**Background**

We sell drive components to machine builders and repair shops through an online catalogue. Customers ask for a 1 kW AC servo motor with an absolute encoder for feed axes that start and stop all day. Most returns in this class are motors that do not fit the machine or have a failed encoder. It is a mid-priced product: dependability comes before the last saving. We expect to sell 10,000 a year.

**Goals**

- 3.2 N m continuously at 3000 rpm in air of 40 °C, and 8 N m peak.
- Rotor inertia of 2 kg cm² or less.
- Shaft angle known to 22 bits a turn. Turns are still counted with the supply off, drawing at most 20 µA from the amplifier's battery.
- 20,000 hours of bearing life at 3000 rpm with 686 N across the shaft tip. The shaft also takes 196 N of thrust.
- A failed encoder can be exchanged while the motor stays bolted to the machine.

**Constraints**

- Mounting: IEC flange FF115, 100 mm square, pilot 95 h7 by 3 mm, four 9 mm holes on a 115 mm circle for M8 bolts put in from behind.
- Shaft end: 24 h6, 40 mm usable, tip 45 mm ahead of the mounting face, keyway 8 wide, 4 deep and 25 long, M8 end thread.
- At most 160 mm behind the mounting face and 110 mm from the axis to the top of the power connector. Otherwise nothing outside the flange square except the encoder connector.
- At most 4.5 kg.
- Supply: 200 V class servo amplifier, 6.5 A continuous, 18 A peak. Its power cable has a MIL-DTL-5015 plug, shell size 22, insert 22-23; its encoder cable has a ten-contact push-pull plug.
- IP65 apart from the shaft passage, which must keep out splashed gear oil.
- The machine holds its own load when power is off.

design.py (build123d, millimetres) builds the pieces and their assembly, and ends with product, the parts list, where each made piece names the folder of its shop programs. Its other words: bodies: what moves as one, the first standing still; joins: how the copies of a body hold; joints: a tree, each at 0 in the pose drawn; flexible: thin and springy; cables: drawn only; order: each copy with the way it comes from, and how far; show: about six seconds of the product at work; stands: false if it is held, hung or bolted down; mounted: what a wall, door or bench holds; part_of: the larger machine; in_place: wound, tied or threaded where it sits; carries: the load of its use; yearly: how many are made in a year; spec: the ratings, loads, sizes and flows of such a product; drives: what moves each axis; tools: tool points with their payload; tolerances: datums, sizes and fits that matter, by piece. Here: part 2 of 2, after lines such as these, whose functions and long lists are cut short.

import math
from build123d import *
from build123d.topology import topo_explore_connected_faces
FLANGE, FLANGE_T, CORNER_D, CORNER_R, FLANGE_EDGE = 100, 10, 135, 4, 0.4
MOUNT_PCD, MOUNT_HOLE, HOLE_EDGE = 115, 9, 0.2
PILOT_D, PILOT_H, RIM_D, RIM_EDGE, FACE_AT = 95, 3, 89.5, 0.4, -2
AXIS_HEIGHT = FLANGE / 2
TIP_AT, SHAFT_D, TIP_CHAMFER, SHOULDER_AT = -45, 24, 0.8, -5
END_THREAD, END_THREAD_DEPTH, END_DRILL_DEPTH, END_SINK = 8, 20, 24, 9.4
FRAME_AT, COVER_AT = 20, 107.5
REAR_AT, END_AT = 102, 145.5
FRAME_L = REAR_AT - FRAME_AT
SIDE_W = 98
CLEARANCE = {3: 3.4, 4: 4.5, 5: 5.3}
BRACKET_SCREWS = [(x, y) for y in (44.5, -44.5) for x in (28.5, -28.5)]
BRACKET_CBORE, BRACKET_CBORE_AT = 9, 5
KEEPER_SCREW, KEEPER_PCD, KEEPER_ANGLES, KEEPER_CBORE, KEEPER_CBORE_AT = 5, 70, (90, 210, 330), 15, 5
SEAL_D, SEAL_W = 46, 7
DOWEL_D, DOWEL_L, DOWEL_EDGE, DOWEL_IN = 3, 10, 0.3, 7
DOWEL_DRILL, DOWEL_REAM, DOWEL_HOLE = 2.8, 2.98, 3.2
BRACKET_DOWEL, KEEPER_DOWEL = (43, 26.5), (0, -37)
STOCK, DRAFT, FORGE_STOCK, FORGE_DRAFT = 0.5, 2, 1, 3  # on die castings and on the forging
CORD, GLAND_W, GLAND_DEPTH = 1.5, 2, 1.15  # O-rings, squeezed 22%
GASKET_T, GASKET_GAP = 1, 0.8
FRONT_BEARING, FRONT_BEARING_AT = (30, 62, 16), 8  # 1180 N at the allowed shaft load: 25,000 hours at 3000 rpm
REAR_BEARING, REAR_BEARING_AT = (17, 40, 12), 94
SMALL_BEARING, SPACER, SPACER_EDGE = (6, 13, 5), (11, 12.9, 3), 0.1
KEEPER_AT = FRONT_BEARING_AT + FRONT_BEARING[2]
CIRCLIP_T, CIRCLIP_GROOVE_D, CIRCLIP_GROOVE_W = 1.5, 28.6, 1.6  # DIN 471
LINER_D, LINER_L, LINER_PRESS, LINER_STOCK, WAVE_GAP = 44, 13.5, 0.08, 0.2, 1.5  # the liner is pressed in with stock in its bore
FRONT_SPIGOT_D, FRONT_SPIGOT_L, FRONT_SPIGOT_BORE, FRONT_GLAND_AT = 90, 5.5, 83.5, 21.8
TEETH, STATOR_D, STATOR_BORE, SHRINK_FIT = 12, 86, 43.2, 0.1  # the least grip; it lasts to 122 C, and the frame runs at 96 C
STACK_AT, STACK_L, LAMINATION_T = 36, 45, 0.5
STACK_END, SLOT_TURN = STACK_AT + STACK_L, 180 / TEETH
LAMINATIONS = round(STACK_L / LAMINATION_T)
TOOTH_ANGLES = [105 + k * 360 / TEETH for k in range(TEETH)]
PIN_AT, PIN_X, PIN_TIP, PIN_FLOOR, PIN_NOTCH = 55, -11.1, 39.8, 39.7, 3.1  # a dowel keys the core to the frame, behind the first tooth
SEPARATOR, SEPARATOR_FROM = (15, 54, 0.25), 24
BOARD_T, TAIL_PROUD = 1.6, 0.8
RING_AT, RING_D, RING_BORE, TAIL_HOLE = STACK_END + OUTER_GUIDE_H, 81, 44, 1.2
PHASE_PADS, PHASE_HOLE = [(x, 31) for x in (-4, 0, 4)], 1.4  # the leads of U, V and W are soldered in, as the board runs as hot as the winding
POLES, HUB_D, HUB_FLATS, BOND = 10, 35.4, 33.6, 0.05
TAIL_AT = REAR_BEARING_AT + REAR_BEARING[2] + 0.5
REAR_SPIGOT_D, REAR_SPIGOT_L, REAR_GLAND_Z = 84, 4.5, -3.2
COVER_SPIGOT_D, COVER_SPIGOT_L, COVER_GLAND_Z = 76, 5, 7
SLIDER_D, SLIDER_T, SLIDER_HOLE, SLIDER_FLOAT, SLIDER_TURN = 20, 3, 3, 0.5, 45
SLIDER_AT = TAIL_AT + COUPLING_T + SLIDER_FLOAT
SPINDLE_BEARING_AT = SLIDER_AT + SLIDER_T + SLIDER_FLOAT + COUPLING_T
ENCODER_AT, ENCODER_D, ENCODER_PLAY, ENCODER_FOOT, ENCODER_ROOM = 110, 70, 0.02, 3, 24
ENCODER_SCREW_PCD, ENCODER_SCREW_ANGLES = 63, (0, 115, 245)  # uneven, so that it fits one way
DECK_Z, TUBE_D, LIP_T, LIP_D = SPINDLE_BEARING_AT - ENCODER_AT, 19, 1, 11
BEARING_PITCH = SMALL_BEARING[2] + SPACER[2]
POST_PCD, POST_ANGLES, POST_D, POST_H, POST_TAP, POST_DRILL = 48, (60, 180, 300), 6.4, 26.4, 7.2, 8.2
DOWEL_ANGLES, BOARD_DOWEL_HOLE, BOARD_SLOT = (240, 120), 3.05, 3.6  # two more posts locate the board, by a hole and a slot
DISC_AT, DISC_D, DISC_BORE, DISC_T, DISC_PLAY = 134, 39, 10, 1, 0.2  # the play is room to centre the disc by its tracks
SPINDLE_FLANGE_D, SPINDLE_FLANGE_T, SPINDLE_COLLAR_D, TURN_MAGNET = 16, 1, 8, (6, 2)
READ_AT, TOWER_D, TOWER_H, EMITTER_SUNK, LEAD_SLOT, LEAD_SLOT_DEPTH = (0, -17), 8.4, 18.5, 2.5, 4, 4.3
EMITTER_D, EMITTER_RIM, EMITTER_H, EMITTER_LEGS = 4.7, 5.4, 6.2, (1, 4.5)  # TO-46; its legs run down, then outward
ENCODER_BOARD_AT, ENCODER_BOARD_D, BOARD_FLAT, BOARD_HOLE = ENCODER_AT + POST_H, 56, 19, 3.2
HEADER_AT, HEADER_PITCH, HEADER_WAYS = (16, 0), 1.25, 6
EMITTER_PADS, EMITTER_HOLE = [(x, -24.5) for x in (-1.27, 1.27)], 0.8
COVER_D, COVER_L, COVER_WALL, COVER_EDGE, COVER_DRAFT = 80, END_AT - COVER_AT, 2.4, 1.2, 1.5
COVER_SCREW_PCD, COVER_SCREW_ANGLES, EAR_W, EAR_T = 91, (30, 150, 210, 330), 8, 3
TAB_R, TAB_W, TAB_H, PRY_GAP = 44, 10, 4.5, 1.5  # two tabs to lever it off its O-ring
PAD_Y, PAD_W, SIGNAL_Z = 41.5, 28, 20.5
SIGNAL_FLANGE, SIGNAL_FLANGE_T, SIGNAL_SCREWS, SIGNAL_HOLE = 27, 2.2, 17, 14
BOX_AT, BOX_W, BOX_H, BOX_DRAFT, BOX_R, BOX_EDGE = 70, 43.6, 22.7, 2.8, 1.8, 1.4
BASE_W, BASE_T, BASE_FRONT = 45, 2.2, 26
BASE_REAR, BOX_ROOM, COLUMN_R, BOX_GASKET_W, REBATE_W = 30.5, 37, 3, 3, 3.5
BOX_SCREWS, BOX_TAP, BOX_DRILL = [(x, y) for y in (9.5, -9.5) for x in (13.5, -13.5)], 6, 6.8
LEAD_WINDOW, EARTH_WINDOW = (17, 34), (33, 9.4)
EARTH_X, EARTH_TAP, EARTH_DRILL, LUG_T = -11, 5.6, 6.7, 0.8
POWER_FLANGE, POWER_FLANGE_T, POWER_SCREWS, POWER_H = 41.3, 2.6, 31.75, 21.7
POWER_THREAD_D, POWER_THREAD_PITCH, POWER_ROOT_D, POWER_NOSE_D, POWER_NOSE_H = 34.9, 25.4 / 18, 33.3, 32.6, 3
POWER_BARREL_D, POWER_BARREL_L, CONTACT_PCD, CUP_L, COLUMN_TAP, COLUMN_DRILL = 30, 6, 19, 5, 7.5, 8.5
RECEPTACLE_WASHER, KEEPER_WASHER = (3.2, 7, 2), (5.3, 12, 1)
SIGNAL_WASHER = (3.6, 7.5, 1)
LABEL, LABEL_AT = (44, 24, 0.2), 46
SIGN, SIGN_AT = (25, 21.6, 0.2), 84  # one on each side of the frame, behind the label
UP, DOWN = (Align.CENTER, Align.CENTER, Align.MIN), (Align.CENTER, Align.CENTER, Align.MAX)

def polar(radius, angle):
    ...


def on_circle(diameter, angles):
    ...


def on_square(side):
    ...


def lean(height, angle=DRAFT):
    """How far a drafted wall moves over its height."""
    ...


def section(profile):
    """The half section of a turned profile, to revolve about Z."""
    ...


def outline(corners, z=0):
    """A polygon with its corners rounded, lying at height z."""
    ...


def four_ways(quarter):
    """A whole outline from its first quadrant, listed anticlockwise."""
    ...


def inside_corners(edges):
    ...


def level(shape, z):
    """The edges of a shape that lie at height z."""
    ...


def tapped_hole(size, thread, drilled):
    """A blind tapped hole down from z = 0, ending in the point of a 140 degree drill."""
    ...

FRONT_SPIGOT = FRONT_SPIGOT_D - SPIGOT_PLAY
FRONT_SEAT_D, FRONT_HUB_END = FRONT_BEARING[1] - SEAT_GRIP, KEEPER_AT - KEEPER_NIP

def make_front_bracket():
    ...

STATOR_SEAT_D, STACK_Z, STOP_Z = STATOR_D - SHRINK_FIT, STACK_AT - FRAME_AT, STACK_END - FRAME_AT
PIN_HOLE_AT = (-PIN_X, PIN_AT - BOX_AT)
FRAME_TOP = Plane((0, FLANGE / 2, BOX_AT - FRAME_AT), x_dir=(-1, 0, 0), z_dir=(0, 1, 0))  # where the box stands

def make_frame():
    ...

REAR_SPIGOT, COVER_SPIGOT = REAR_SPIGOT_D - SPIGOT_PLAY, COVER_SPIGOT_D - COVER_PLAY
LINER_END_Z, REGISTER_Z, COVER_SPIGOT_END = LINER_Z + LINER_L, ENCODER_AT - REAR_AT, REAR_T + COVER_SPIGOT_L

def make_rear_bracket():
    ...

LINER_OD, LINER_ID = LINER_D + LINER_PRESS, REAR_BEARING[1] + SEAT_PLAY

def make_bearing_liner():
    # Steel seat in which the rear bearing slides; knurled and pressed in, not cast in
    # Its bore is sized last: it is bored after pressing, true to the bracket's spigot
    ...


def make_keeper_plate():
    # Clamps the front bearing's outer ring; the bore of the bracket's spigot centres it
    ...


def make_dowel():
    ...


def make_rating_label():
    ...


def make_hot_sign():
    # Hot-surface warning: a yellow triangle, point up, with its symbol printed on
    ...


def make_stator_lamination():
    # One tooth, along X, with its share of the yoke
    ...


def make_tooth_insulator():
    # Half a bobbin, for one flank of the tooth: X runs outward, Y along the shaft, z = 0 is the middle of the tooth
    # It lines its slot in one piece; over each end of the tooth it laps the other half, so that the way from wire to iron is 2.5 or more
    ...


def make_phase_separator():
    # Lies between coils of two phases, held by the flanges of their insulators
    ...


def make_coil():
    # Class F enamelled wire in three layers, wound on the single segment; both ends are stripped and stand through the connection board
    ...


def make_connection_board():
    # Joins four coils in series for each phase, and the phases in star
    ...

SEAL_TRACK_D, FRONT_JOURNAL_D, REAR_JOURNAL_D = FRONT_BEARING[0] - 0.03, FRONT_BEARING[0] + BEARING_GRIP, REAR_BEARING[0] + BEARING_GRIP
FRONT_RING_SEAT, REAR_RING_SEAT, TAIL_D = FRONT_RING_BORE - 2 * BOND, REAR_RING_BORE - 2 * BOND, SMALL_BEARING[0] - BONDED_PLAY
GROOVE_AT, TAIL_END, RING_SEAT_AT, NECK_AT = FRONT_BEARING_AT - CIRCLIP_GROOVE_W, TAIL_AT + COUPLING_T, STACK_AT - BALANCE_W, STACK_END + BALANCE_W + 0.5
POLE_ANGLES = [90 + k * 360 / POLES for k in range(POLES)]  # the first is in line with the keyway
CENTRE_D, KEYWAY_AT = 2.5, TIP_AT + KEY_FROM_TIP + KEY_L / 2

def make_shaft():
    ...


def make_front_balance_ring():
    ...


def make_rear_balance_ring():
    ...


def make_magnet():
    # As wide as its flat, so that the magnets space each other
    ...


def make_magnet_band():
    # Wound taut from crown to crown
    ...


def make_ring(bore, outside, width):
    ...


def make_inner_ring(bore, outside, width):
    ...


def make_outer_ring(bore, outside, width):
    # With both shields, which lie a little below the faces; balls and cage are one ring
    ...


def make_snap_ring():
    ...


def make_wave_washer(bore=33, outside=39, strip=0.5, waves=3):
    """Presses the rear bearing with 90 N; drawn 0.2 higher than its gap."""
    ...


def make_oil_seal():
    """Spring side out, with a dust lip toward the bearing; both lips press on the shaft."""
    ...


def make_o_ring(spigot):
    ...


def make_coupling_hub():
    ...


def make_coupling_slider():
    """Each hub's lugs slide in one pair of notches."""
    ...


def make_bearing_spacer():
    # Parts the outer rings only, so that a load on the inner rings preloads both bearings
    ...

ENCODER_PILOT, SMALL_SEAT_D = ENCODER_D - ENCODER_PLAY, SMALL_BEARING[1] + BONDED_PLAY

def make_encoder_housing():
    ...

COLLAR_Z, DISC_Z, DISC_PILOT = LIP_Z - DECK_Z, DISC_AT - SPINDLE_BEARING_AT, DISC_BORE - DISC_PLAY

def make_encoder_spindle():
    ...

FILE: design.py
def make_turn_magnet():
    with BuildPart() as magnet:
        Cylinder(TURN_MAGNET[0] / 2, TURN_MAGNET[1], align=UP)
        chamfer(magnet.edges().filter_by(GeomType.CIRCLE), 0.15)
    return magnet.part


def make_emitter():
    down, out = EMITTER_LEGS
    with BuildPart() as emitter:
        Cylinder(EMITTER_D / 2, EMITTER_H, align=UP)
        fillet(emitter.edges().sort_by(Axis.Z)[-1], 1.5)
        Cylinder(EMITTER_RIM / 2, 0.4, align=UP)
        with Locations([(x, 0.2, -down - 0.2) for x, _ in EMITTER_PADS]):
            Box(0.4, 0.4, down + 0.2, align=(Align.CENTER, Align.MAX, Align.MIN))
            Box(0.4, out + 0.2, 0.4, align=(Align.CENTER, Align.MAX, Align.MIN))
    return emitter.part


def make_photodiode_array():
    with BuildPart() as chip:
        Box(5, 5, 0.9, align=DOWN)
    return chip.part


def make_encoder_board():
    with BuildPart() as board:
        with BuildSketch():
            Circle(ENCODER_BOARD_D / 2)
            with Locations((BOARD_FLAT, 0)):
                Rectangle(ENCODER_BOARD_D, ENCODER_BOARD_D, align=(Align.MIN, Align.CENTER), mode=Mode.SUBTRACT)
            with Locations(on_circle(POST_PCD, POST_ANGLES)):
                Circle(BOARD_HOLE / 2, mode=Mode.SUBTRACT)
            with Locations(polar(POST_PCD / 2, DOWEL_ANGLES[0])):
                Circle(BOARD_DOWEL_HOLE / 2, mode=Mode.SUBTRACT)
            with Locations(polar(POST_PCD / 2, DOWEL_ANGLES[1])):
                SlotOverall(BOARD_SLOT, BOARD_DOWEL_HOLE, rotation=90, mode=Mode.SUBTRACT)
            with Locations(EMITTER_PADS):
                Circle(EMITTER_HOLE / 2, mode=Mode.SUBTRACT)
        extrude(amount=BOARD_T)
    return board.part


PLUG_W, PLUG_H, PLUG_L, PLUG_Z, PLUG_NOSE = HEADER_PITCH * (HEADER_WAYS + 1), 2.6, 5.7, 1.9, -0.8  # JST GH
LATCH_W, LATCH_T, LATCH_TOP, BARB_AT, BARB_H, HEADER_H = 3, 0.5, 3.8, 1.7, 0.35, 4.25


def plug_body():
    with BuildPart() as body:
        with Locations((PLUG_NOSE, 0, PLUG_Z)):
            Box(PLUG_L, PLUG_W, PLUG_H, align=(Align.MIN, Align.CENTER, Align.CENTER))
            Box(PLUG_L, LATCH_W, LATCH_TOP - PLUG_Z, align=(Align.MIN, Align.CENTER, Align.MIN))
    return body.part


def make_encoder_header():
    """Its mouth faces +X; the channel in its roof lets the plug in one way, and the latch catches in a window."""
    with BuildPart() as header:
        with Locations((0.4, 0)):
            Box(4.05, PLUG_W + 2, HEADER_H, align=UP)
        add(plug_body(), mode=Mode.SUBTRACT)
        with Locations((BARB_AT + 0.05, 0, PLUG_Z)):
            Box(1.1, LATCH_W, HEADER_H, align=(Align.MAX, Align.CENTER, Align.MIN), mode=Mode.SUBTRACT)
    return header.part


def make_encoder_plug():
    with BuildPart() as plug:
        add(plug_body())
        with Locations((PLUG_NOSE + 0.6, 0, LATCH_TOP - LATCH_T)):  # room for the latch to bend
            Box(PLUG_L, LATCH_W + 0.4, 0.8, align=(Align.MIN, Align.CENTER, Align.MAX), mode=Mode.SUBTRACT)
        with BuildSketch(Plane.XZ):
            Polygon((BARB_AT - 0.9, LATCH_TOP), (BARB_AT, LATCH_TOP), (BARB_AT, LATCH_TOP + BARB_H), align=None)
        extrude(amount=LATCH_W / 2 - 0.3, both=True)
    return plug.part


COVER_PAD = Plane((0, PAD_Y, SIGNAL_Z), x_dir=(-1, 0, 0), z_dir=(0, 1, 0))
MOUTH_PROFILE = [(COVER_SPIGOT_D + 0.9, 0), (COVER_SPIGOT_D, 0.8), (COVER_SPIGOT_D, COVER_SPIGOT_L + 1), (COVER_SPIGOT_D - 2, COVER_SPIGOT_L + 2)]


def cover_room():
    with BuildPart() as room:
        with BuildSketch(Plane.XY.offset(-STOCK)):
            Circle(COVER_D / 2 - COVER_WALL)
        extrude(amount=COVER_L + STOCK - COVER_WALL, taper=COVER_DRAFT)
        fillet(room.edges().group_by(Axis.Z)[-1], 1.5)
    return room.part


def pad_core(length=20):
    """The side core that leaves a lead for the receptacle's hole; its tip lies 8 under the pad."""
    with BuildPart() as core:
        with Locations(COVER_PAD.offset(-8)):
            Cone(SIGNAL_HOLE / 2 - 1, SIGNAL_HOLE / 2 - 1 + lean(length, 3), length, align=UP)
    return core.part


def cast_encoder_cover():
    with BuildPart() as casting:
        with BuildSketch(Plane.XY.offset(-STOCK)) as foot:
            Circle(COVER_D / 2)
            RectangleRounded(PAD_W + 2 * lean(COVER_L, COVER_DRAFT), PAD_Y + 1.3, 2.5, align=(Align.CENTER, Align.MIN))
        extrude(amount=COVER_L + STOCK, taper=COVER_DRAFT)
        fillet(casting.edges().group_by(Axis.Z)[-1], COVER_EDGE)
        with BuildSketch(Plane.XY.offset(-STOCK)):
            with PolarLocations(COVER_SCREW_PCD / 2 - EAR_W / 2, 2, COVER_SCREW_ANGLES[0]):
                SlotCenterToCenter(EAR_W, EAR_W)
            mirror(about=Plane.YZ)
        extrude(amount=EAR_T + STOCK, taper=3)
        with BuildSketch(Plane.XY.offset(-STOCK)):
            RectangleRounded(2 * TAB_R, TAB_W, 2)
        extrude(amount=TAB_H + STOCK, taper=3)
        add([cover_room(), pad_core()], mode=Mode.SUBTRACT)
    return casting.part


def make_encoder_cover():
    with BuildPart() as cover:
        add(cast_encoder_cover())
        split(bisect_by=Plane.XY)
        split(bisect_by=COVER_PAD, keep=Keep.BOTTOM)
        revolve(section([(0, 0), *MOUTH_PROFILE, (0, MOUTH_PROFILE[-1][1])]), Axis.Z, mode=Mode.SUBTRACT)
        with PolarLocations(COVER_D / 2, 2):  # room for a screwdriver under each tab
            Box(TAB_W, 2 * TAB_W, PRY_GAP, align=(Align.MIN, Align.CENTER, Align.MIN), mode=Mode.SUBTRACT)
        with Locations(on_circle(COVER_SCREW_PCD, COVER_SCREW_ANGLES)):
            Hole(CLEARANCE[3] / 2, EAR_T + 1)
        with Locations(COVER_PAD):
            Hole(SIGNAL_HOLE / 2, 10)
            with Locations(on_square(SIGNAL_SCREWS)):  # M3
                Hole(3 / 2, 10)
    return cover.part


SIGNAL_CONTACTS = [(x, y) for y, row in ((-2.6, (-2.6, 0, 2.6)), (0, (-3.9, -1.3, 1.3, 3.9)), (2.6, (-2.6, 0, 2.6))) for x in row]
SIGNAL_BARREL_L, SIGNAL_CUP_L, SIGNAL_PINS = 5.5, 2.5, (0, 3, 7, 2, 6, 9)


def make_encoder_receptacle():
    """Ten pins in a keyed push-pull shell, with solder cups below."""
    with BuildPart() as shell:
        with BuildSketch():
            RectangleRounded(SIGNAL_FLANGE, SIGNAL_FLANGE, 3)
            with Locations(on_square(SIGNAL_SCREWS)):
                Circle(1.6, mode=Mode.SUBTRACT)
        extrude(amount=SIGNAL_FLANGE_T)
        revolve(section([(0, -SIGNAL_BARREL_L), (SIGNAL_HOLE - 0.3, -SIGNAL_BARREL_L), (SIGNAL_HOLE - 0.3, 0), (16, 0), (16, 8), (15, 8.5), (15, 10), (16, 10.5), (16, 15.5),
                         (15, 16), (13, 16), (13, 5), (0, 5)]), Axis.Z)
        with Locations((0, -6.3, 5)):
            Box(1.6, 1.4, 10, align=UP)
        with Locations(Plane.XY.offset(-SIGNAL_BARREL_L - SIGNAL_CUP_L)), Locations(SIGNAL_CONTACTS):
            Cylinder(0.5, 20, align=UP)
    return shell.part


def make_flange_gasket(side, screws, hole):
    with BuildPart() as gasket:
        with BuildSketch():
            RectangleRounded(side, side, 3)
            Circle(hole / 2, mode=Mode.SUBTRACT)
            with Locations(on_square(screws)):
                Circle(1.6, mode=Mode.SUBTRACT)
        extrude(amount=GASKET_T)
    return gasket.part


def make_encoder_gasket():
    return make_flange_gasket(SIGNAL_FLANGE, SIGNAL_SCREWS, SIGNAL_HOLE)


# ---------------------------------------------------------------- power connection

def make_receptacle_gasket():
    return make_flange_gasket(POWER_FLANGE, POWER_SCREWS, POWER_BARREL_D + 1)


def base_outline(z, inset=0):
    x, front, rear = BASE_W / 2 - inset, inset - BASE_FRONT, BASE_REAR - inset
    return outline([(x, front, 1.5), (x, rear, 1.5), (-x, rear, 1.5), (-x, front, 1.5)], z)


WINDOW = four_ways([(EARTH_WINDOW[0] / 2, EARTH_WINDOW[1] / 2, 2), (LEAD_WINDOW[0] / 2, EARTH_WINDOW[1] / 2, 1.5), (LEAD_WINDOW[0] / 2, LEAD_WINDOW[1] / 2, 1)])


def make_box_gasket():
    with BuildPart() as gasket:
        extrude(base_outline(0), GASKET_T, dir=(0, 0, 1))
        extrude(base_outline(0, BOX_GASKET_W), GASKET_T, dir=(0, 0, 1), mode=Mode.SUBTRACT)
    return gasket.part


def cast_connector_box():
    column, top, bottom = POWER_SCREWS / 2 - COLUMN_R, BOX_H + STOCK, -GASKET_GAP - STOCK
    room = four_ways([(BOX_ROOM / 2, column, 1.5), (column, column, COLUMN_R), (column, BOX_ROOM / 2, 1.5)])
    with BuildPart() as casting:
        extrude(base_outline(bottom), BASE_T - bottom, dir=(0, 0, 1), taper=DRAFT)
        with BuildPart() as walls:
            with BuildSketch(Plane.XY.offset(BASE_T)):
                Rectangle(BOX_W, BOX_W)
            extrude(amount=top - BASE_T, taper=BOX_DRAFT)
            fillet(walls.edges().group_by(Axis.Z)[1], BOX_R)
            fillet(walls.faces().sort_by(Axis.Z)[-1].edges(), BOX_EDGE)
        fillet(inside_corners(level(casting, BASE_T)), 0.55)
        # the room between four screw columns, and the window for leads and earth lug
        extrude(outline(room, top), top - BASE_T, dir=(0, 0, -1), taper=DRAFT, mode=Mode.SUBTRACT)
        extrude(outline(WINDOW, BASE_T), BASE_T - bottom, dir=(0, 0, -1), taper=3, mode=Mode.SUBTRACT)
    return casting.part


def make_connector_box():
    with BuildPart() as box:
        add(cast_connector_box())
        split(bisect_by=Plane.XY.offset(-GASKET_GAP))
        split(bisect_by=Plane.XY.offset(BOX_H), keep=Keep.BOTTOM)
        # the foot seats on the frame, and a rebate round it sets the gasket's squeeze
        extrude(base_outline(0, -1) - base_outline(0, REBATE_W), GASKET_GAP, dir=(0, 0, -1), mode=Mode.SUBTRACT)
        with Locations(Plane.XY.offset(BASE_T)), Locations(BOX_SCREWS):
            Cylinder(CLEARANCE[3] / 2, BASE_T + GASKET_GAP, align=DOWN, mode=Mode.SUBTRACT)
        with Locations(Plane.XY.offset(BOX_H)), Locations(on_square(POWER_SCREWS)):
            add(tapped_hole(3, COLUMN_TAP, COLUMN_DRILL), mode=Mode.SUBTRACT)
    return box.part


CONTACT_ANGLES = {pin: 360 + (1 - k) * 360 / 7 for k, pin in enumerate("ABCDEFG")}
CONTACTS = dict(zip(CONTACT_ANGLES, on_circle(CONTACT_PCD, CONTACT_ANGLES.values())), H=(0, 0))


def make_power_receptacle():
    # Shell, insert and eight size 12 pins; the coupling thread is drawn as rings
    nose_at = POWER_H - POWER_NOSE_H
    crests = [nose_at - 0.7 - k * POWER_THREAD_PITCH for k in reversed(range(10))]
    thread = [point for z in crests for point in ((POWER_ROOT_D, z - 0.6), (POWER_THREAD_D, z - 0.1), (POWER_THREAD_D, z + 0.1), (POWER_ROOT_D, z + 0.6))]
    with BuildPart() as shell:
        with BuildSketch():
            RectangleRounded(POWER_FLANGE, POWER_FLANGE, 2.5)
            with Locations(on_square(POWER_SCREWS)):
                Circle(1.6, mode=Mode.SUBTRACT)
        extrude(amount=POWER_FLANGE_T)
        revolve(section([(0, -POWER_BARREL_L), (POWER_BARREL_D, -POWER_BARREL_L), (POWER_BARREL_D, 0), (POWER_ROOT_D, 0), *thread, (POWER_NOSE_D, nose_at), (POWER_NOSE_D, POWER_H - 0.4),
                         (POWER_NOSE_D - 0.8, POWER_H), (POWER_BARREL_D + 0.6, POWER_H), (POWER_BARREL_D, POWER_H - 0.4), (POWER_BARREL_D, 6), (0, 6)]), Axis.Z)
        with Locations((-POWER_BARREL_D / 2, 0, 6)):  # key
            Box(3, 2.4, POWER_H - 7, align=UP)
        with Locations(list(CONTACTS.values())):  # pins above and solder cups below
            with Locations((0, 0, 6)):
                Cylinder(1.2, 11, align=UP)
            with Locations((0, 0, -POWER_BARREL_L)):
                Cylinder(1.8, CUP_L, align=DOWN)
    return shell.part


EARTH_LUG_L, EARTH_BARREL_Z = 11, 1.7


def make_earth_lug():
    with BuildPart() as lug:
        with BuildSketch():
            Circle(4)
            Rectangle(EARTH_LUG_L, 3, align=(Align.MIN, Align.CENTER))
            Circle(2.15, mode=Mode.SUBTRACT)
        extrude(amount=LUG_T)
        with BuildSketch(Plane.YZ.offset(EARTH_LUG_L)):
            with Locations((0, EARTH_BARREL_Z)):
                Circle(1.6)
        extrude(amount=-5)
    return lug.part


# ---------------------------------------------------------------- screws

def shank(size, length):
    tip = min(0.12 * size, 0.6)
    return [(size, 0), (size, tip - length), (size - 2 * tip, -length), (0, -length)]


def make_cap_screw(size, length):
    """ISO 4762"""
    head, key = {3: (5.5, 2.5), 4: (7, 3), 5: (8.5, 4)}[size]
    with BuildPart() as screw:
        revolve(section([(0, size), (0.9 * head, size), (head, 0.9 * size), (head, 0), *shank(size, length)]), Axis.Z)
        with BuildSketch(Plane.XY.offset(size)):
            RegularPolygon(key / 2, 6, major_radius=False)
        extrude(amount=-0.55 * size, mode=Mode.SUBTRACT)
    return screw.part


def make_pan_screw(length):
    """ISO 7045 M3"""
    head, height = 5.6, 2.4
    with BuildPart() as screw:
        revolve(section([(0, height), (head, height), (head, 0), *shank(3, length)]), Axis.Z)
        fillet(screw.edges().sort_by(Axis.Z)[-1], 1.35)
        with BuildSketch(Plane.XY.offset(height)):
            Rectangle(3, 0.7)
            Rectangle(0.7, 3)
        extrude(amount=-1.4, mode=Mode.SUBTRACT)
    return screw.part


# ---------------------------------------------------------------- assembly

MOTOR = Location(Plane((0, 0, AXIS_HEIGHT), x_dir=(-1, 0, 0), z_dir=(0, 1, 0)))
FLIP, SQUEEZE = Rot(180, 0, 0), (GASKET_GAP - GASKET_T) / 2


def station(z, x=0, y=0):
    return MOTOR * Pos(x, y, z)


ON_FRAME = station(FRAME_AT) * Location(FRAME_TOP)
ON_BOX = ON_FRAME * Pos(0, 0, GASKET_GAP)
ON_POWER = ON_BOX * Pos(0, 0, BOX_H + GASKET_GAP)
ON_PAD = station(COVER_AT) * Location(COVER_PAD)
ON_SIGNAL = ON_PAD * Pos(0, 0, GASKET_GAP)
ON_BOARD = station(ENCODER_BOARD_AT + BOARD_T)

if __name__ == "__main__":
    lamination, insulator, coil, separator, magnet = make_stator_lamination(), make_tooth_insulator(), make_coil(), make_phase_separator(), make_magnet()
    dowel, coupling_hub, hot_sign = make_dowel(), make_coupling_hub(), make_hot_sign()
    small_inner, small_outer = make_inner_ring(*SMALL_BEARING), make_outer_ring(*SMALL_BEARING)
    keeper_screw, m4x25, m4x16, m3x8, pan_screw = make_cap_screw(KEEPER_SCREW, 25), make_cap_screw(4, 25), make_cap_screw(4, 16), make_cap_screw(3, 8), make_pan_screw(12)
    keeper_washer, receptacle_washer, signal_washer = make_ring(*KEEPER_WASHER), make_ring(*RECEPTACLE_WASHER), make_ring(*SIGNAL_WASHER)
    signal_places = [ON_SIGNAL * Pos(*at, SIGNAL_FLANGE_T) for at in on_square(SIGNAL_SCREWS)]
    keeper_places = [station(KEEPER_CBORE_AT, *at) * FLIP for at in on_circle(KEEPER_PCD, KEEPER_ANGLES)]
    receptacle_places = [ON_POWER * Pos(*at, POWER_FLANGE_T) for at in on_square(POWER_SCREWS)]
    small_places = [station(SPINDLE_BEARING_AT + k * BEARING_PITCH) for k in range(2)]
    tooth_places = [station(STACK_AT + STACK_L / 2) * Rot(0, 0, angle) for angle in TOOTH_ANGLES]
    assembly = Compound(children=[
        station(FRAME_AT) * make_frame(),  # Frame-1
        station(0) * make_front_bracket(),  # Front bracket-1
        station(REAR_AT) * make_rear_bracket(),  # Rear bracket-1
        station(REAR_BEARING_AT) * make_bearing_liner(),  # Bearing liner-1
        station(KEEPER_AT) * make_keeper_plate(),  # Keeper plate-1
        station(FRONT_HUB_END - DOWEL_IN, *KEEPER_DOWEL) * dowel,  # Keeper dowel-1
        *[station(at, *BRACKET_DOWEL) * dowel for at in (FRAME_AT + DOWEL_IN - DOWEL_L, REAR_AT - DOWEL_IN)],  # Bracket dowel
        *[place * keeper_washer for place in keeper_places],  # Keeper washer
        *[place * Pos(0, 0, KEEPER_WASHER[2]) * keeper_screw for place in keeper_places],  # Keeper screw
        *[station(BRACKET_CBORE_AT, *at) * FLIP * m4x25 for at in BRACKET_SCREWS],  # Front screw
        *[station(COVER_AT, *at) * m4x16 for at in BRACKET_SCREWS],  # Rear screw
        station(FACE_AT) * make_oil_seal(),  # Oil seal-1
        station(FRONT_GLAND_AT + GLAND_W / 2) * make_o_ring(FRONT_SPIGOT),  # Front O-ring-1
        station(REAR_AT + REAR_GLAND_Z + GLAND_W / 2) * make_o_ring(REAR_SPIGOT),  # Rear O-ring-1
        station(REAR_AT + COVER_GLAND_Z + GLAND_W / 2) * make_o_ring(COVER_SPIGOT),  # Cover O-ring-1
        station(LABEL_AT, -SIDE_W / 2) * Rot(0, -90, 0) * make_rating_label(),  # Rating label-1
        *[station(SIGN_AT, side * SIDE_W / 2) * Rot(0, side * 90, 0) * hot_sign for side in (-1, 1)],  # Hot sign
        *[place * Pos(0, 0, k * LAMINATION_T - STACK_L / 2) * lamination for place in tooth_places for k in range(LAMINATIONS)],  # Stator lamination
        ON_FRAME * Pos(*PIN_HOLE_AT, PIN_TIP - FLANGE / 2) * dowel,  # Stator pin-1
        *[place * Rot(side * 90, 0, 0) * insulator for place in tooth_places for side in (1, -1)],  # Tooth insulator
        *[place * coil for place in tooth_places],  # Stator coil
        *[place * Rot(90, SLOT_TURN, 0) * Pos(SEPARATOR_FROM + SEPARATOR[0] / 2, 0, -SEPARATOR[2] / 2) * separator for place in tooth_places[1::2]],  # Phase separator
        station(RING_AT) * make_connection_board(),  # Connection board-1
        station(0) * make_shaft(),  # Shaft-1
        *[station(STACK_AT) * Rot(0, 0, angle) * magnet for angle in POLE_ANGLES],  # Rotor magnet
        station(STACK_AT) * make_magnet_band(),  # Magnet band-1
        station(RING_SEAT_AT) * make_front_balance_ring(),  # Front balance ring-1
        station(STACK_END) * make_rear_balance_ring(),  # Rear balance ring-1
        station(FRONT_BEARING_AT) * make_inner_ring(*FRONT_BEARING),  # Front bearing inner-1
        station(FRONT_BEARING_AT) * make_outer_ring(*FRONT_BEARING),  # Front bearing outer-1
        station(FRONT_BEARING_AT - CIRCLIP_T) * make_snap_ring(),  # Snap ring-1
        station(REAR_BEARING_AT) * make_inner_ring(*REAR_BEARING),  # Rear bearing inner-1
        station(REAR_BEARING_AT) * make_outer_ring(*REAR_BEARING),  # Rear bearing outer-1
        station(REAR_BEARING_AT + REAR_BEARING[2]) * make_wave_washer(),  # Wave washer-1
        station(TAIL_AT) * Rot(0, 0, 90) * coupling_hub,  # Coupling hub-1
        station(SPINDLE_BEARING_AT) * FLIP * coupling_hub,  # Coupling hub-2
        station(SLIDER_AT) * Rot(0, 0, -SLIDER_TURN) * make_coupling_slider(),  # Coupling slider-1
        station(ENCODER_AT) * make_encoder_housing(),  # Encoder housing-1
        *[place * small_inner for place in small_places],  # Encoder bearing inner
        *[place * small_outer for place in small_places],  # Encoder bearing outer
        station(SPINDLE_BEARING_AT + SMALL_BEARING[2]) * make_bearing_spacer(),  # Bearing spacer-1
        station(SPINDLE_BEARING_AT) * make_encoder_spindle(),  # Encoder spindle-1
        station(DISC_AT) * make_ring(DISC_BORE, DISC_D, DISC_T),  # Code disc-1
        station(DISC_AT + DISC_T - TURN_MAGNET[1]) * make_turn_magnet(),  # Turn magnet-1
        station(ENCODER_AT + TOWER_H - EMITTER_SUNK, *READ_AT) * make_emitter(),  # Emitter-1
        *[station(ENCODER_BOARD_AT - DOWEL_IN, *at) * dowel for at in on_circle(POST_PCD, DOWEL_ANGLES)],  # Board dowel
        station(ENCODER_BOARD_AT) * make_encoder_board(),  # Encoder board-1
        station(ENCODER_BOARD_AT, *READ_AT) * make_photodiode_array(),  # Photodiode array-1
        ON_BOARD * Pos(*HEADER_AT) * make_encoder_header(),  # Encoder header-1
        ON_BOARD * Pos(*HEADER_AT) * make_encoder_plug(),  # Encoder plug-1
        *[ON_BOARD * Pos(*at) * m3x8 for at in on_circle(POST_PCD, POST_ANGLES)],  # Board screw
        *[station(ENCODER_AT + ENCODER_FOOT, *at) * m3x8 for at in on_circle(ENCODER_SCREW_PCD, ENCODER_SCREW_ANGLES)],  # Encoder screw
        station(COVER_AT) * make_encoder_cover(),  # Encoder cover-1
        *[station(COVER_AT + EAR_T, *at) * m3x8 for at in on_circle(COVER_SCREW_PCD, COVER_SCREW_ANGLES)],  # Cover screw
        ON_PAD * Pos(0, 0, SQUEEZE) * make_encoder_gasket(),  # Encoder gasket-1
        ON_SIGNAL * make_encoder_receptacle(),  # Encoder receptacle-1
        *[place * signal_washer for place in signal_places],  # Encoder receptacle washer
        *[place * Pos(0, 0, SIGNAL_WASHER[2]) * m3x8 for place in signal_places],  # Encoder receptacle screw
        ON_FRAME * Pos(0, 0, SQUEEZE) * make_box_gasket(),  # Box gasket-1
        ON_BOX * make_connector_box(),  # Connector box-1
        *[ON_BOX * Pos(*at, BASE_T) * m3x8 for at in BOX_SCREWS],  # Box screw
        ON_FRAME * Pos(EARTH_X, 0) * make_earth_lug(),  # Earth lug-1
        ON_FRAME * Pos(EARTH_X, 0, LUG_T) * make_ring(4.3, 8, LUG_T),  # Earth washer-1
        ON_FRAME * Pos(EARTH_X, 0, 2 * LUG_T) * make_cap_screw(4, 6),  # Earth screw-1
        ON_BOX * Pos(0, 0, BOX_H + SQUEEZE) * make_receptacle_gasket(),  # Receptacle gasket-1
        ON_POWER * make_power_receptacle(),  # Power receptacle-1
        *[place * receptacle_washer for place in receptacle_places],  # Receptacle washer
        *[place * Pos(0, 0, RECEPTACLE_WASHER[2]) * pan_screw for place in receptacle_places],  # Receptacle screw
    ])


# ---------------------------------------------------------------- wiring

def way(place, *steps):
    """Points and headings of a lead, given in the frame of a place."""
    return [["frame", list((place * Pos(*at)).position), list(Vector(heading).normalized().transform(Plane(place).reverse_transform, is_direction=True))] for at, heading in steps]


POWER_LEAD_D, SIGNAL_LEAD_D, LEAD_R = 1.5, 0.9, 4.8  # 18 and 28 AWG
CUP_Z = BOX_H + 2 * GASKET_GAP - POWER_BARREL_L - CUP_L
LOOP_Z, LOOP_RADII = CUP_Z - LEAD_R, (16.7, 15, 13.3)  # the leads of U, V and W lie side by side round the box
LOOP_HEADINGS = (150, 170, 210)  # as they turn into their loops
RUN_Z = -1.7  # where they run forward under the box's foot


def round_about(radius, angle, z, sense=1):
    return (*polar(radius, angle), z), (*polar(1, angle + 90 * sense), 0)


def into_cup(pin):
    """The last quarter bend of a lead, from the level of the loops."""
    (x, y), (u, v) = CONTACTS[pin], polar(1, CONTACT_ANGLES[pin] + 90)
    return ((x - LEAD_R * u, y - LEAD_R * v, LOOP_Z), (u, v, 0)), ((x, y, CUP_Z), (0, 0, 1))


def phase_lead(pad, pin, radius, heading):
    """From its hole in the connection board up and forward through the frame's opening, then round the box: slack to lift the receptacle and reach its cups and the box's screws."""
    x, board, low, r = -pad[0], RING_AT + BOARD_T - BOX_AT, pad[1] - FLANGE / 2, LEAD_R
    front, (u, v), up, forward = LEAD_WINDOW[1] / 2 - r, polar(1, heading), (0, 0, 1), (0, -1, 0)
    angles = range(round(math.degrees(math.atan2(front, x))) + 60, round(CONTACT_ANGLES[pin]) - 80, 35)
    return way(ON_FRAME, ((x, board, low), (0, 1, 0)), ((x, board + r, low + r), up), ((x, board + r, RUN_Z - r), up), ((x, board, RUN_Z), forward), ((x, front + r, RUN_Z), forward),
               ((x, front, RUN_Z + r), up), ((x + r * u, front + r * v, RUN_Z + 2 * r), (u, v, 0)), *[round_about(radius, angle, LOOP_Z) for angle in angles], *into_cup(pin))


def earth_lead():
    """From its lug once round the middle of the box, inside the phase leads."""
    x, r = EARTH_X + EARTH_LUG_L, LEAD_R
    return way(ON_FRAME, ((x, 0, EARTH_BARREL_Z), (1, 0, 0)), ((x + r, r, 3), (0, 1, 0.2)), ((x, 2 * r, 6), (-1, 0, 0.2)), ((-2 * r - 1.4, -2, LOOP_Z - 0.8), (-0.15, -1, 0)), *into_cup("D"))


def signal_lead(k, contact):
    """From way k of the plug, round the bottom of the board and up to its solder cup: slack to take the cover off and reach the plug."""
    x, y, z = HEADER_AT[0] + PLUG_NOSE + PLUG_L, (k - (HEADER_WAYS - 1) / 2) * HEADER_PITCH, ENCODER_BOARD_AT + BOARD_T + PLUG_Z
    first, last, top = 7 + y, 5.5 - 1.5 * (k // 3), z + 2
    cup_x, cup_y, cup_z = -contact[0], PAD_Y + GASKET_GAP - SIGNAL_BARREL_L - SIGNAL_CUP_L, COVER_AT + SIGNAL_Z + contact[1]
    return way(MOTOR, ((x, y, z), (1, 0, 0)), ((x + first, y - first, z + 0.5), (0, -1, 0.1)), *[round_about(x + first + 1, angle, top, -1) for angle in range(-45, -140, -45)],
               round_about(x + first + 4, -180, top, -1), round_about(x + first + 4.5, -228, cup_z, -1), ((cup_x - last, cup_y - last, cup_z), (1, 0, 0)), ((cup_x, cup_y, cup_z), (0, 1, 0)))


def emitter_lead(pad):
    y, z = READ_AT[1] - EMITTER_LEGS[1], ENCODER_AT + TOWER_H - EMITTER_SUNK - EMITTER_LEGS[0]
    return way(MOTOR, ((pad[0], y, z), (0, -1, 0)), ((*pad, z + y - pad[1]), (0, 0, 1)), ((*pad, ENCODER_BOARD_AT), (0, 0, 1)))


def copies(name, count, first=1):
    return [f"{name}-{k}" for k in range(first, first + count)]


def put(names, heading=None, travel=None):
    step = {"put": [names] if isinstance(names, str) else names}
    return step | {"from": heading, "travel": travel} if heading else step


def outward(angle):
    """The way from the shaft toward an angle of the coaxial pieces."""
    x, y = polar(1, angle)
    return [-x, 0, y]

def wound_tooth(k):
    """A segment is stacked, lined and wound by itself, with free room all round it."""
    sheets, angle = SEGMENTS[k], TOOTH_ANGLES[k]
    return {"group": f"tooth {k + 1}", "steps": [
        put(sheets[0]), *[put(sheet, REAR, 5) for sheet in sheets[1:]],
        put(BOBBINS[k][0], outward(angle - 90), 20), put(BOBBINS[k][1], outward(angle + 90), 20), put(COILS[k]) | {"in_place": "wound"}]}


def made(folder, material, finish):
    return {"folder": folder, "material": material, "finish": finish}


def bought(name, material, finish, grams):
    return {"bought": name, "material": material, "finish": finish, "grams": grams}


FRONT, REAR, ABOVE = [0, -1, 0], [0, 1, 0], [0, 0, 1]
PAINT, BLACK = "#4c4c4e paint", "blackened steel"
SEGMENTS = [copies("Stator lamination", LAMINATIONS, 1 + k * LAMINATIONS) for k in range(TEETH)]
BOBBINS = [copies("Tooth insulator", 2, 1 + 2 * k) for k in range(TEETH)]
COILS, SEPARATORS, MAGNETS = copies("Stator coil", TEETH), copies("Phase separator", TEETH // 2), copies("Rotor magnet", POLES)
BALANCE_RINGS = ["Front balance ring-1", "Rear balance ring-1"]
TIP, EDGE_SPOT = [0, TIP_AT, AXIS_HEIGHT], 47

product = {
    "name": "AC servo motor 1 kW, 3000 rpm, with absolute encoder",
    "yearly": 10000,
    "pieces": {
        "Frame": made("frame", "aluminium 6063-T6", PAINT),
        "Front bracket": made("front_bracket", "aluminium 6061-T6", "aluminium"),
        "Rear bracket": made("rear_bracket", "aluminium A380", PAINT),
        "Bearing liner": made("bearing_liner", "steel C45", "steel"),
        "Keeper plate": made("keeper_plate", "structural steel S355", "zinc steel"),
        "Rating label": made("rating_label", "PET", "#c8c8c8 plastic"),
        "Hot sign": made("hot_sign", "PET", "#f2c500 plastic"),
        "Stator lamination": made("stator_lamination", "electrical steel M400-50A", "steel"),
        "Tooth insulator": made("tooth_insulator", "PPS-GF40", "#b9a887 plastic"),
        "Phase separator": made("phase_separator", "PET", "#efe8d5 plastic"),  # PET stands for class F laminate of aramid paper and PET film
        "Connection board": made("connection_board", "FR4", "green plastic"),
        "Shaft": made("shaft", "steel C45", "steel"),
        "Front balance ring": made("front_balance_ring", "aluminium 6061-T6", "aluminium"),
        "Rear balance ring": made("rear_balance_ring", "aluminium 6061-T6", "aluminium"),
        "Coupling hub": made("coupling_hub", "sintered steel", "steel"),
        "Coupling slider": made("coupling_slider", "PPSU", "#c9b98f plastic") | {"flexible": True},
        "Encoder housing": made("encoder_housing", "aluminium A380", "aluminium"),
        "Encoder spindle": made("encoder_spindle", "stainless steel 303", "stainless steel"),
        "Bearing spacer": made("bearing_spacer", "stainless steel 303", "stainless steel"),
        "Encoder board": made("encoder_board", "FR4", "green plastic"),
        "Encoder cover": made("encoder_cover", "aluminium A380", PAINT),
        "Encoder gasket": made("encoder_gasket", "rubber NBR", "black rubber"),
        "Box gasket": made("box_gasket", "rubber NBR", "black rubber"),
        "Receptacle gasket": made("receptacle_gasket", "rubber NBR", "black rubber"),
        "Connector box": made("connector_box", "aluminium A380", PAINT),
        # Only the wire and the tape are bought; the maker winds coils and band in place
        "Stator coil": bought("enamelled copper winding wire 1.0 mm, class F, 4 m wound on the tooth in 33 turns", "copper", "copper", 28) | {"flexible": True},
        "Magnet band": bought("glass-fibre banding tape with epoxy, class F, 0.25 thick", "glass fibre", "#d9c98f plastic", 3),
        "Rotor magnet": bought("NdFeB bread-loaf magnet N48SH, 10.8 x 3.9 x 45, crown radius 15", "NdFeB", "nickel", 13),  # magnetised on the rotor, north and south in turn
        "Front bearing inner": bought("deep-groove ball bearing 6206-2RZ C3, 30 x 62 x 16", "bearing steel 100Cr6", "steel", 62),
        "Front bearing outer": bought("deep-groove ball bearing 6206-2RZ C3, 30 x 62 x 16", "bearing steel 100Cr6", "steel", 138),
        "Rear bearing inner": bought("deep-groove ball bearing 6203-2RZ C3, 17 x 40 x 12", "bearing steel 100Cr6", "steel", 20),
        "Rear bearing outer": bought("deep-groove ball bearing 6203-2RZ C3, 17 x 40 x 12", "bearing steel 100Cr6", "steel", 45),
        "Encoder bearing inner": {"bought": "BEARING 686"},
        "Encoder bearing outer": {"bought": "BEARING 686"},
        "Snap ring": bought("retaining ring DIN 471 30 x 1.5", "spring steel", BLACK, 3.3) | {"flexible": True},
        "Wave washer": bought("wave spring washer 33 x 39 x 0.5, free height 3, 90 N at 1.5, for a 40 mm bearing", "spring steel", BLACK, 1.3) | {"flexible": True},
        "Oil seal": bought("radial shaft seal with dust lip, TC 30 x 46 x 7 NBR", "rubber NBR", "black rubber", 11),
        "Front O-ring": {"bought": "ORING 87x1.5", "material": "rubber NBR"},
        "Rear O-ring": {"bought": "ORING 81x1.5", "material": "rubber NBR"},
        "Cover O-ring": {"bought": "ORING 73x1.5", "material": "rubber NBR"},
        "Power receptacle": bought("box receptacle MS3102A22-23P, 8 pins, 23 A 500 V, waterproof", "aluminium", "#30342e paint", 52),
        "Encoder receptacle": bought("box receptacle CM10-R10P, 10 pins, 3 A, waterproof", "zinc", "nickel", 16),
        "Code disc": bought("glass code disc 39 x 10 x 1, 1024 lines with nonius tracks", "glass", "clear", 2.8),
        "Turn magnet": {"bought": "MAGNET 6x2"},
        "Emitter": bought("infrared LED 850 nm 50 mA with collimating lens, TO-46", "steel", "gold", 0.4),
        "Photodiode array": bought("nonius photodiode array iC-PN3924, 5 V, optical QFN32", "glass", "black plastic", 0.1),
        "Encoder header": bought("header JST SM06B-GHS-TB, 6 ways, 1 A", "PA6", "#efe8d5 plastic", 0.2),
        "Encoder plug": bought("plug JST GHR-06V-S, 6 ways, 1 A", "PA6", "white plastic", 0.2),
        **{name: {"bought": "ISO2338 3x10"} for name in ("Stator pin", "Bracket dowel", "Keeper dowel", "Board dowel")},
        "Earth lug": bought("ring terminal M4 for 0.8 mm2", "copper", "tin", 0.7),
        "Earth washer": bought("toothed lock washer DIN 6798 A 4.3", "spring steel", "zinc steel", 0.2),
        "Keeper washer": bought("hardened washer M5, 5.3 x 12 x 1", "steel", BLACK, 0.7),
        "Encoder receptacle washer": bought("bonded sealing washer M3, 3.6 x 7.5 x 1", "steel", "zinc steel", 0.2),
        "Receptacle washer": bought("spacer washer M3, 3.2 x 7 x 2", "steel", BLACK, 0.5),
        # All screws but the earth screw take medium thread lock. Keeper screws take 3 N m, with sealant under head and washer;
        # 0.6 N m on the screws of the two receptacles sets the squeeze of their gaskets.
        "Keeper screw": {"bought": "ISO4762 M5x25", "finish": BLACK},
        "Front screw": {"bought": "ISO4762 M4x25", "finish": BLACK},
        "Rear screw": {"bought": "ISO4762 M4x16", "finish": BLACK},
        "Earth screw": {"bought": "ISO4762 M4x6", "finish": "zinc steel"},
        "Receptacle screw": {"bought": "ISO7045 M3x12", "finish": BLACK},
        **{name: {"bought": "ISO4762 M3x8", "finish": BLACK} for name in ("Box screw", "Board screw", "Encoder screw", "Cover screw", "Encoder receptacle screw")},
    },
    "bodies": {
        "frame": ["Frame-1"],
        "rotor": ["Shaft-1", *MAGNETS, "Magnet band-1", *BALANCE_RINGS, "Front bearing inner-1", "Snap ring-1", "Rear bearing inner-1", *copies("Coupling hub", 2),
                  "Coupling slider-1", "Encoder spindle-1", *copies("Encoder bearing inner", 2), "Code disc-1", "Turn magnet-1"],
    },
    "joins": [
        *[[a, b, "glue"] for sheets in SEGMENTS for a, b in zip(sheets, sheets[1:])],  # bonding varnish, baked under pressure
        # The segments are closed round a mandrel, to 86 +0.03/0 outside, and varnished. The frame, heated to 150 C, is shrunk over them with retaining compound for 200 C.
        *[[sheets[-1], "Frame-1", "glue"] for sheets in SEGMENTS],
        *[[half, sheets[0], "glue"] for halves, sheets in zip(BOBBINS, SEGMENTS) for half in halves],  # impregnating varnish
        *[[separator, halves[1], "glue"] for separator, halves in zip(SEPARATORS, BOBBINS[1::2])],
        *[[coil, half, "tie"] for coil, halves in zip(COILS, BOBBINS) for half in halves],  # wound tight, then varnished
        *[[coil, "Connection board-1", "solder"] for coil in COILS],
        *[[name, "Frame-1", "press"] for name in ("Stator pin-1", *copies("Bracket dowel", 2))], ["Keeper dowel-1", "Front bracket-1", "press"],
        *[[name, "Encoder housing-1", "press"] for name in copies("Board dowel", 2)],
        ["Front bearing outer-1", "Front bracket-1", "press"],  # the bracket is warmed to 80 C
        ["Bearing liner-1", "Rear bracket-1", "press"],  # then bored to size, and the bracket washed
        ["Oil seal-1", "Front bracket-1", "press"], ["Rating label-1", "Frame-1", "glue"],
        *[[name, "Frame-1", "glue"] for name in copies("Hot sign", 2)],
        *[[magnet, other, "glue"] for magnet in MAGNETS for other in ("Shaft-1", "Magnet band-1")],
        *[[name, "Shaft-1", "press"] for name in ("Front bearing inner-1", "Rear bearing inner-1")],  # warmed to 90 C and pushed home
        *[[name, "Shaft-1", "glue"] for name in (*BALANCE_RINGS, "Coupling hub-1")],  # retaining compound; the hub also sits on a flat
        *[[name, "Encoder spindle-1", "glue"] for name in copies("Encoder bearing inner", 2)],  # the compound sets with a weight of 10 N on the hub: the bearings' preload
        *[[name, "Encoder housing-1", "glue"] for name in copies("Encoder bearing outer", 2)], ["Coupling hub-2", "Encoder spindle-1", "glue"],
        *[[name, "Coupling slider-1", "clamp"] for name in copies("Coupling hub", 2)],  # by its fingers; the greased lugs still slide, with 2 N
        ["Code disc-1", "Encoder spindle-1", "glue"], ["Turn magnet-1", "Encoder spindle-1", "glue"], ["Emitter-1", "Encoder housing-1", "glue"],
        ["Photodiode array-1", "Encoder board-1", "solder"], ["Encoder header-1", "Encoder board-1", "solder"], ["Encoder plug-1", "Encoder header-1", "snap"],
    ],
    "joints": [{"name": "shaft", "type": "hinge", "on": "frame", "moves": "rotor", "at": [0, 0, AXIS_HEIGHT], "axis": FRONT}],
    # The speed is the rated 3000 rpm; with less torque it runs to 4500 rpm
    "drives": [{"joint": "shaft", "by": [SEGMENTS[0][LAMINATIONS // 2], MAGNETS[0]], "rated": 3.2, "peak": 8, "speed": 18000, "brake": False}],
    "tools": [{"on": "Shaft-1", "at": TIP, "payload_kg": 70}],
    # Motor rail: 129 V three-phase from the servo amplifier, 6.5 A rated and 18 A peak, on contacts A, B, C (23 A) of the power receptacle;
    #   three leads of 0.8 mm2 (150 C; the amplifier allows the peak for seconds) to the connection board and its twelve coils.
    #   Contact D is earth, on a screw of its own in the frame.
    # Encoder rail: 5 V, 0.1 A from the amplifier, and 3.6 V, 10 uA from its battery for the turn counter; with ground, the RS-485 pair and the shield
    #   on six leads of 0.08 mm2 from the encoder receptacle to the board's plug, 18 mA.
    # There is no brake and no fan. Overload trip, dynamic braking and the stop circuit are in the amplifier.
    "cables": [
        *[{"d": POWER_LEAD_D, "finish": f"{colour} rubber", "through": phase_lead(*lead)} for *lead, colour in zip(PHASE_PADS, "ABC", LOOP_RADII, LOOP_HEADINGS, ("red", "white", "blue"))],
        {"d": POWER_LEAD_D, "finish": "green rubber", "through": earth_lead()},
        *[{"d": SIGNAL_LEAD_D, "finish": f"{colour} rubber", "through": signal_lead(k, SIGNAL_CONTACTS[pin])}
          for k, (pin, colour) in enumerate(zip(SIGNAL_PINS, ("red", "black", "orange", "blue", "yellow", "green")))],
        *[{"d": 0.8, "finish": f"{colour} rubber", "through": emitter_lead(pad)} for pad, colour in zip(EMITTER_PADS, ("red", "white"))],
    ],
    # The phase leads are soldered into the connection board, and their roots set in class F epoxy, before the stator is varnished. They are led out through the frame's opening
    # before the rear bracket goes on, then through gaskets and box, and are soldered and sleeved at the power receptacle's cups. The encoder receptacle comes with its leads and plug.
    "order": [
        put("Frame-1"), put("Stator pin-1", ABOVE, 15), put("Bracket dowel-1", FRONT, 15), put("Bracket dowel-2", REAR, 15),
        {"group": "stator", "steps": [
            wound_tooth(0), put("@tooth 1"), *[step for k in range(1, TEETH) for step in (wound_tooth(k), put(f"@tooth {k + 1}", REAR, 70))],
            put(SEPARATORS, REAR, 65), put("Connection board-1", REAR, 10)]},
        put("@stator", FRONT, 90),  # the pin guides it into the hot frame
        {"group": "rear bracket", "steps": [put("Rear bracket-1"), put("Bearing liner-1", FRONT, 20), put("Wave washer-1", FRONT, 20), put("Rear O-ring-1", FRONT, 15), put("Cover O-ring-1", REAR, 15)]},
        put("@rear bracket", REAR, 20), put(copies("Rear screw", 4), REAR, 25),
        {"group": "rotor", "steps": [
            put("Shaft-1"), put("Front balance ring-1", REAR, 85),
            *[put(magnet, outward(angle), 15) for magnet, angle in zip(MAGNETS, POLE_ANGLES)],
            put("Rear balance ring-1", REAR, 35), put("Magnet band-1") | {"in_place": "wound"},
            put(["Front bearing inner-1", "Front bearing outer-1"], FRONT, 75), put("Snap ring-1", FRONT, 60),
            put(["Rear bearing inner-1", "Rear bearing outer-1"], REAR, 25), put("Coupling hub-1", REAR, 10),
            {"group": "front bracket", "steps": [put("Front bracket-1"), put("Keeper dowel-1", REAR, 15), put("Front O-ring-1", REAR, 15)]},
            put("@front bracket", FRONT, 80), put("Keeper plate-1", REAR, 100), put(copies("Keeper washer", 3), FRONT, 15), put(copies("Keeper screw", 3), FRONT, 35)]},
        put("@rotor", FRONT, 120), put(copies("Front screw", 4), FRONT, 35), put("Oil seal-1", FRONT, 55),
        put("Box gasket-1", ABOVE, 10), put("Connector box-1", ABOVE, 30), put(copies("Box screw", 4), ABOVE, 35),
        put("Earth lug-1", ABOVE, 30), put("Earth washer-1", ABOVE, 30), put("Earth screw-1", ABOVE, 35),
        put("Receptacle gasket-1", ABOVE, 10), put("Power receptacle-1", ABOVE, 20), put(copies("Receptacle washer", 4), ABOVE, 25), put(copies("Receptacle screw", 4), ABOVE, 35),
        put("Coupling slider-1", REAR, 10),
        {"group": "encoder", "steps": [
            put("Encoder housing-1"), put(copies("Board dowel", 2), REAR, 15), put("Emitter-1", REAR, 15),
            put(["Encoder bearing inner-2", "Encoder bearing outer-2"], FRONT, 25), put("Bearing spacer-1", FRONT, 20), put(["Encoder bearing inner-1", "Encoder bearing outer-1"], FRONT, 20),
            put("Encoder spindle-1", REAR, 25), put("Coupling hub-2", FRONT, 15),
            # the disc is pushed true under a camera, to 0.005 at its tracks, before UV light sets its glue; what error is left is measured and stored in the encoder
            put("Code disc-1", REAR, 10), put("Turn magnet-1", REAR, 10),
            {"group": "encoder board", "steps": [put("Encoder board-1"), put("Photodiode array-1", FRONT, 5), put("Encoder header-1", REAR, 10)]},
            put("@encoder board", REAR, 10), put(copies("Board screw", 3), REAR, 15)]},
        put("@encoder", REAR, 15), put(copies("Encoder screw", 3), REAR, 35), put("Encoder plug-1", [-1, 0, 0], 10),
        {"group": "cover", "steps": [put("Encoder cover-1"), put("Encoder gasket-1", ABOVE, 10), put("Encoder receptacle-1", ABOVE, 15),
                                     put(copies("Encoder receptacle washer", 4), ABOVE, 20), put(copies("Encoder receptacle screw", 4), ABOVE, 25)]},
        # the O-rings are greased
        put("@cover", REAR, 45), put(copies("Cover screw", 4), REAR, 45), put("Rating label-1", [1, 0, 0], 10),
        put("Hot sign-1", [1, 0, 0], 10), put("Hot sign-2", [-1, 0, 0], 10),
    ],
    "tolerances": {
        "Front bracket": {"general": "ISO 2768-mK", "datums": [[EDGE_SPOT, 30, 0], [PILOT_D / 2, 0, -1]],
                          "features": [{"at": [PILOT_D / 2, 0, -1], "size": "h7"}, {"at": [FRONT_SPIGOT / 2, 0, FRAME_AT + 1], "size": "js6", "position": 0.025},
                                       {"at": [FRONT_SEAT_D / 2, 0, KEEPER_AT - 6], "size": "JS6", "position": 0.025, "ra": 0.8}, {"at": [SEAL_D / 2, 0, 2], "size": "H8", "ra": 1.6}]},
        "Shaft": {"general": "ISO 2768-mK", "datums": [[FRONT_JOURNAL_D / 2, 0, KEEPER_AT - 6], [REAR_JOURNAL_D / 2, 0, REAR_BEARING_AT + 6]],
                  "features": [{"at": [SHAFT_D / 2, 0, KEYWAY_AT], "size": "h6", "position": 0.02, "ra": 0.8}, {"at": [SEAL_TRACK_D / 2, 0, 0], "size": "h8", "ra": 0.4},
                               {"at": [FRONT_JOURNAL_D / 2, 0, KEEPER_AT - 6], "size": "js5", "ra": 0.4}, {"at": [REAR_JOURNAL_D / 2, 0, REAR_BEARING_AT + 6], "size": "js5", "position": 0.02, "ra": 0.4}]},
        "Frame": {"general": "ISO 2768-mK", "datums": [[EDGE_SPOT, 0, 0], [FRONT_SPIGOT_D / 2, 0, 5]],
                  "features": [{"at": [FRONT_SPIGOT_D / 2, 0, 5], "size": "JS6"}, {"at": [STATOR_SEAT_D / 2, 0, FRAME_L / 2], "size": [-0.035, 0], "position": 0.04},
                               {"at": [REAR_SPIGOT_D / 2, 0, FRAME_L - 5], "size": "JS6", "position": 0.02}]},
        "Rear bracket": {"general": "ISO 2768-mK", "datums": [[EDGE_SPOT, 0, 0], [REAR_SPIGOT / 2, 0, -0.6]],
                         "features": [{"at": [REAR_SPIGOT / 2, 0, -0.6], "size": "js6"}, {"at": [LINER_D / 2, 0, 0], "size": "H7", "position": 0.02},
                                      {"at": [ENCODER_D / 2, 0, REGISTER_Z + 1], "size": "H6", "position": 0.02}]},
        "Bearing liner": {"general": "ISO 2768-mK", "features": [{"at": [LINER_ID / 2, 0, LINER_L / 2], "size": "H6", "ra": 0.8}, {"at": [LINER_OD / 2, 0, LINER_L / 2], "size": "h6"}]},
        "Encoder housing": {"general": "ISO 2768-fH", "datums": [[ENCODER_D / 2 - 10, 0, 0], [ENCODER_PILOT / 2, 0, ENCODER_FOOT / 2]],
                            "features": [{"at": [ENCODER_PILOT / 2, 0, ENCODER_FOOT / 2], "size": "h6"}, {"at": [SMALL_SEAT_D / 2, 0, DECK_Z + 5], "size": "JS6", "position": 0.015, "ra": 0.8},
                                         *[{"at": [x + DOWEL_REAM / 2, y, POST_H - 3], "size": "JS7", "position": 0.03} for x, y in on_circle(POST_PCD, DOWEL_ANGLES)]]},
        "Encoder spindle": {"general": "ISO 2768-fH", "datums": [[TAIL_D / 2, 0, COLLAR_Z / 2]],
                            "features": [{"at": [TAIL_D / 2, 0, COLLAR_Z / 2], "size": "js6", "ra": 0.8}, {"at": [DISC_PILOT / 2, 0, DISC_Z + 0.3], "size": "h8", "position": 0.02}]},
    },
    "show": [{"move": {"shaft": 90}, "seconds": 0.8}, {"move": {"shaft": -180}, "seconds": 1.2}, {"move": {"shaft": 1440}, "seconds": 2.5, "steady": True}, {"move": {"shaft": 1080}, "seconds": 1.5}],
    "carries": [{"on": ["Shaft-1"], "newtons": 686}],
    "stands": False, "mounted": ["Front bracket-1"], "part_of": "machine axis",
    "spec": {
        "size": [FLANGE, END_AT - TIP_AT, 146], "grams": 3900, "volts": 129, "watts": 1000, "ip": 65, "rpm": 3000, "ambient": 40,  # watts at the shaft; IP65 apart from the shaft passage
        "mates": [["Front bracket-1", f"PCD {MOUNT_PCD}"], ["Shaft-1", f"M{END_THREAD}"]],
        "loads": [{"on": "Shaft-1", "newtons": 686, "way": [0, 0, -1], "at": TIP}, {"on": "Shaft-1", "newtons": 196, "way": REAR, "at": TIP}, {"joint": "shaft", "newton_metres": 8}],
    },
}
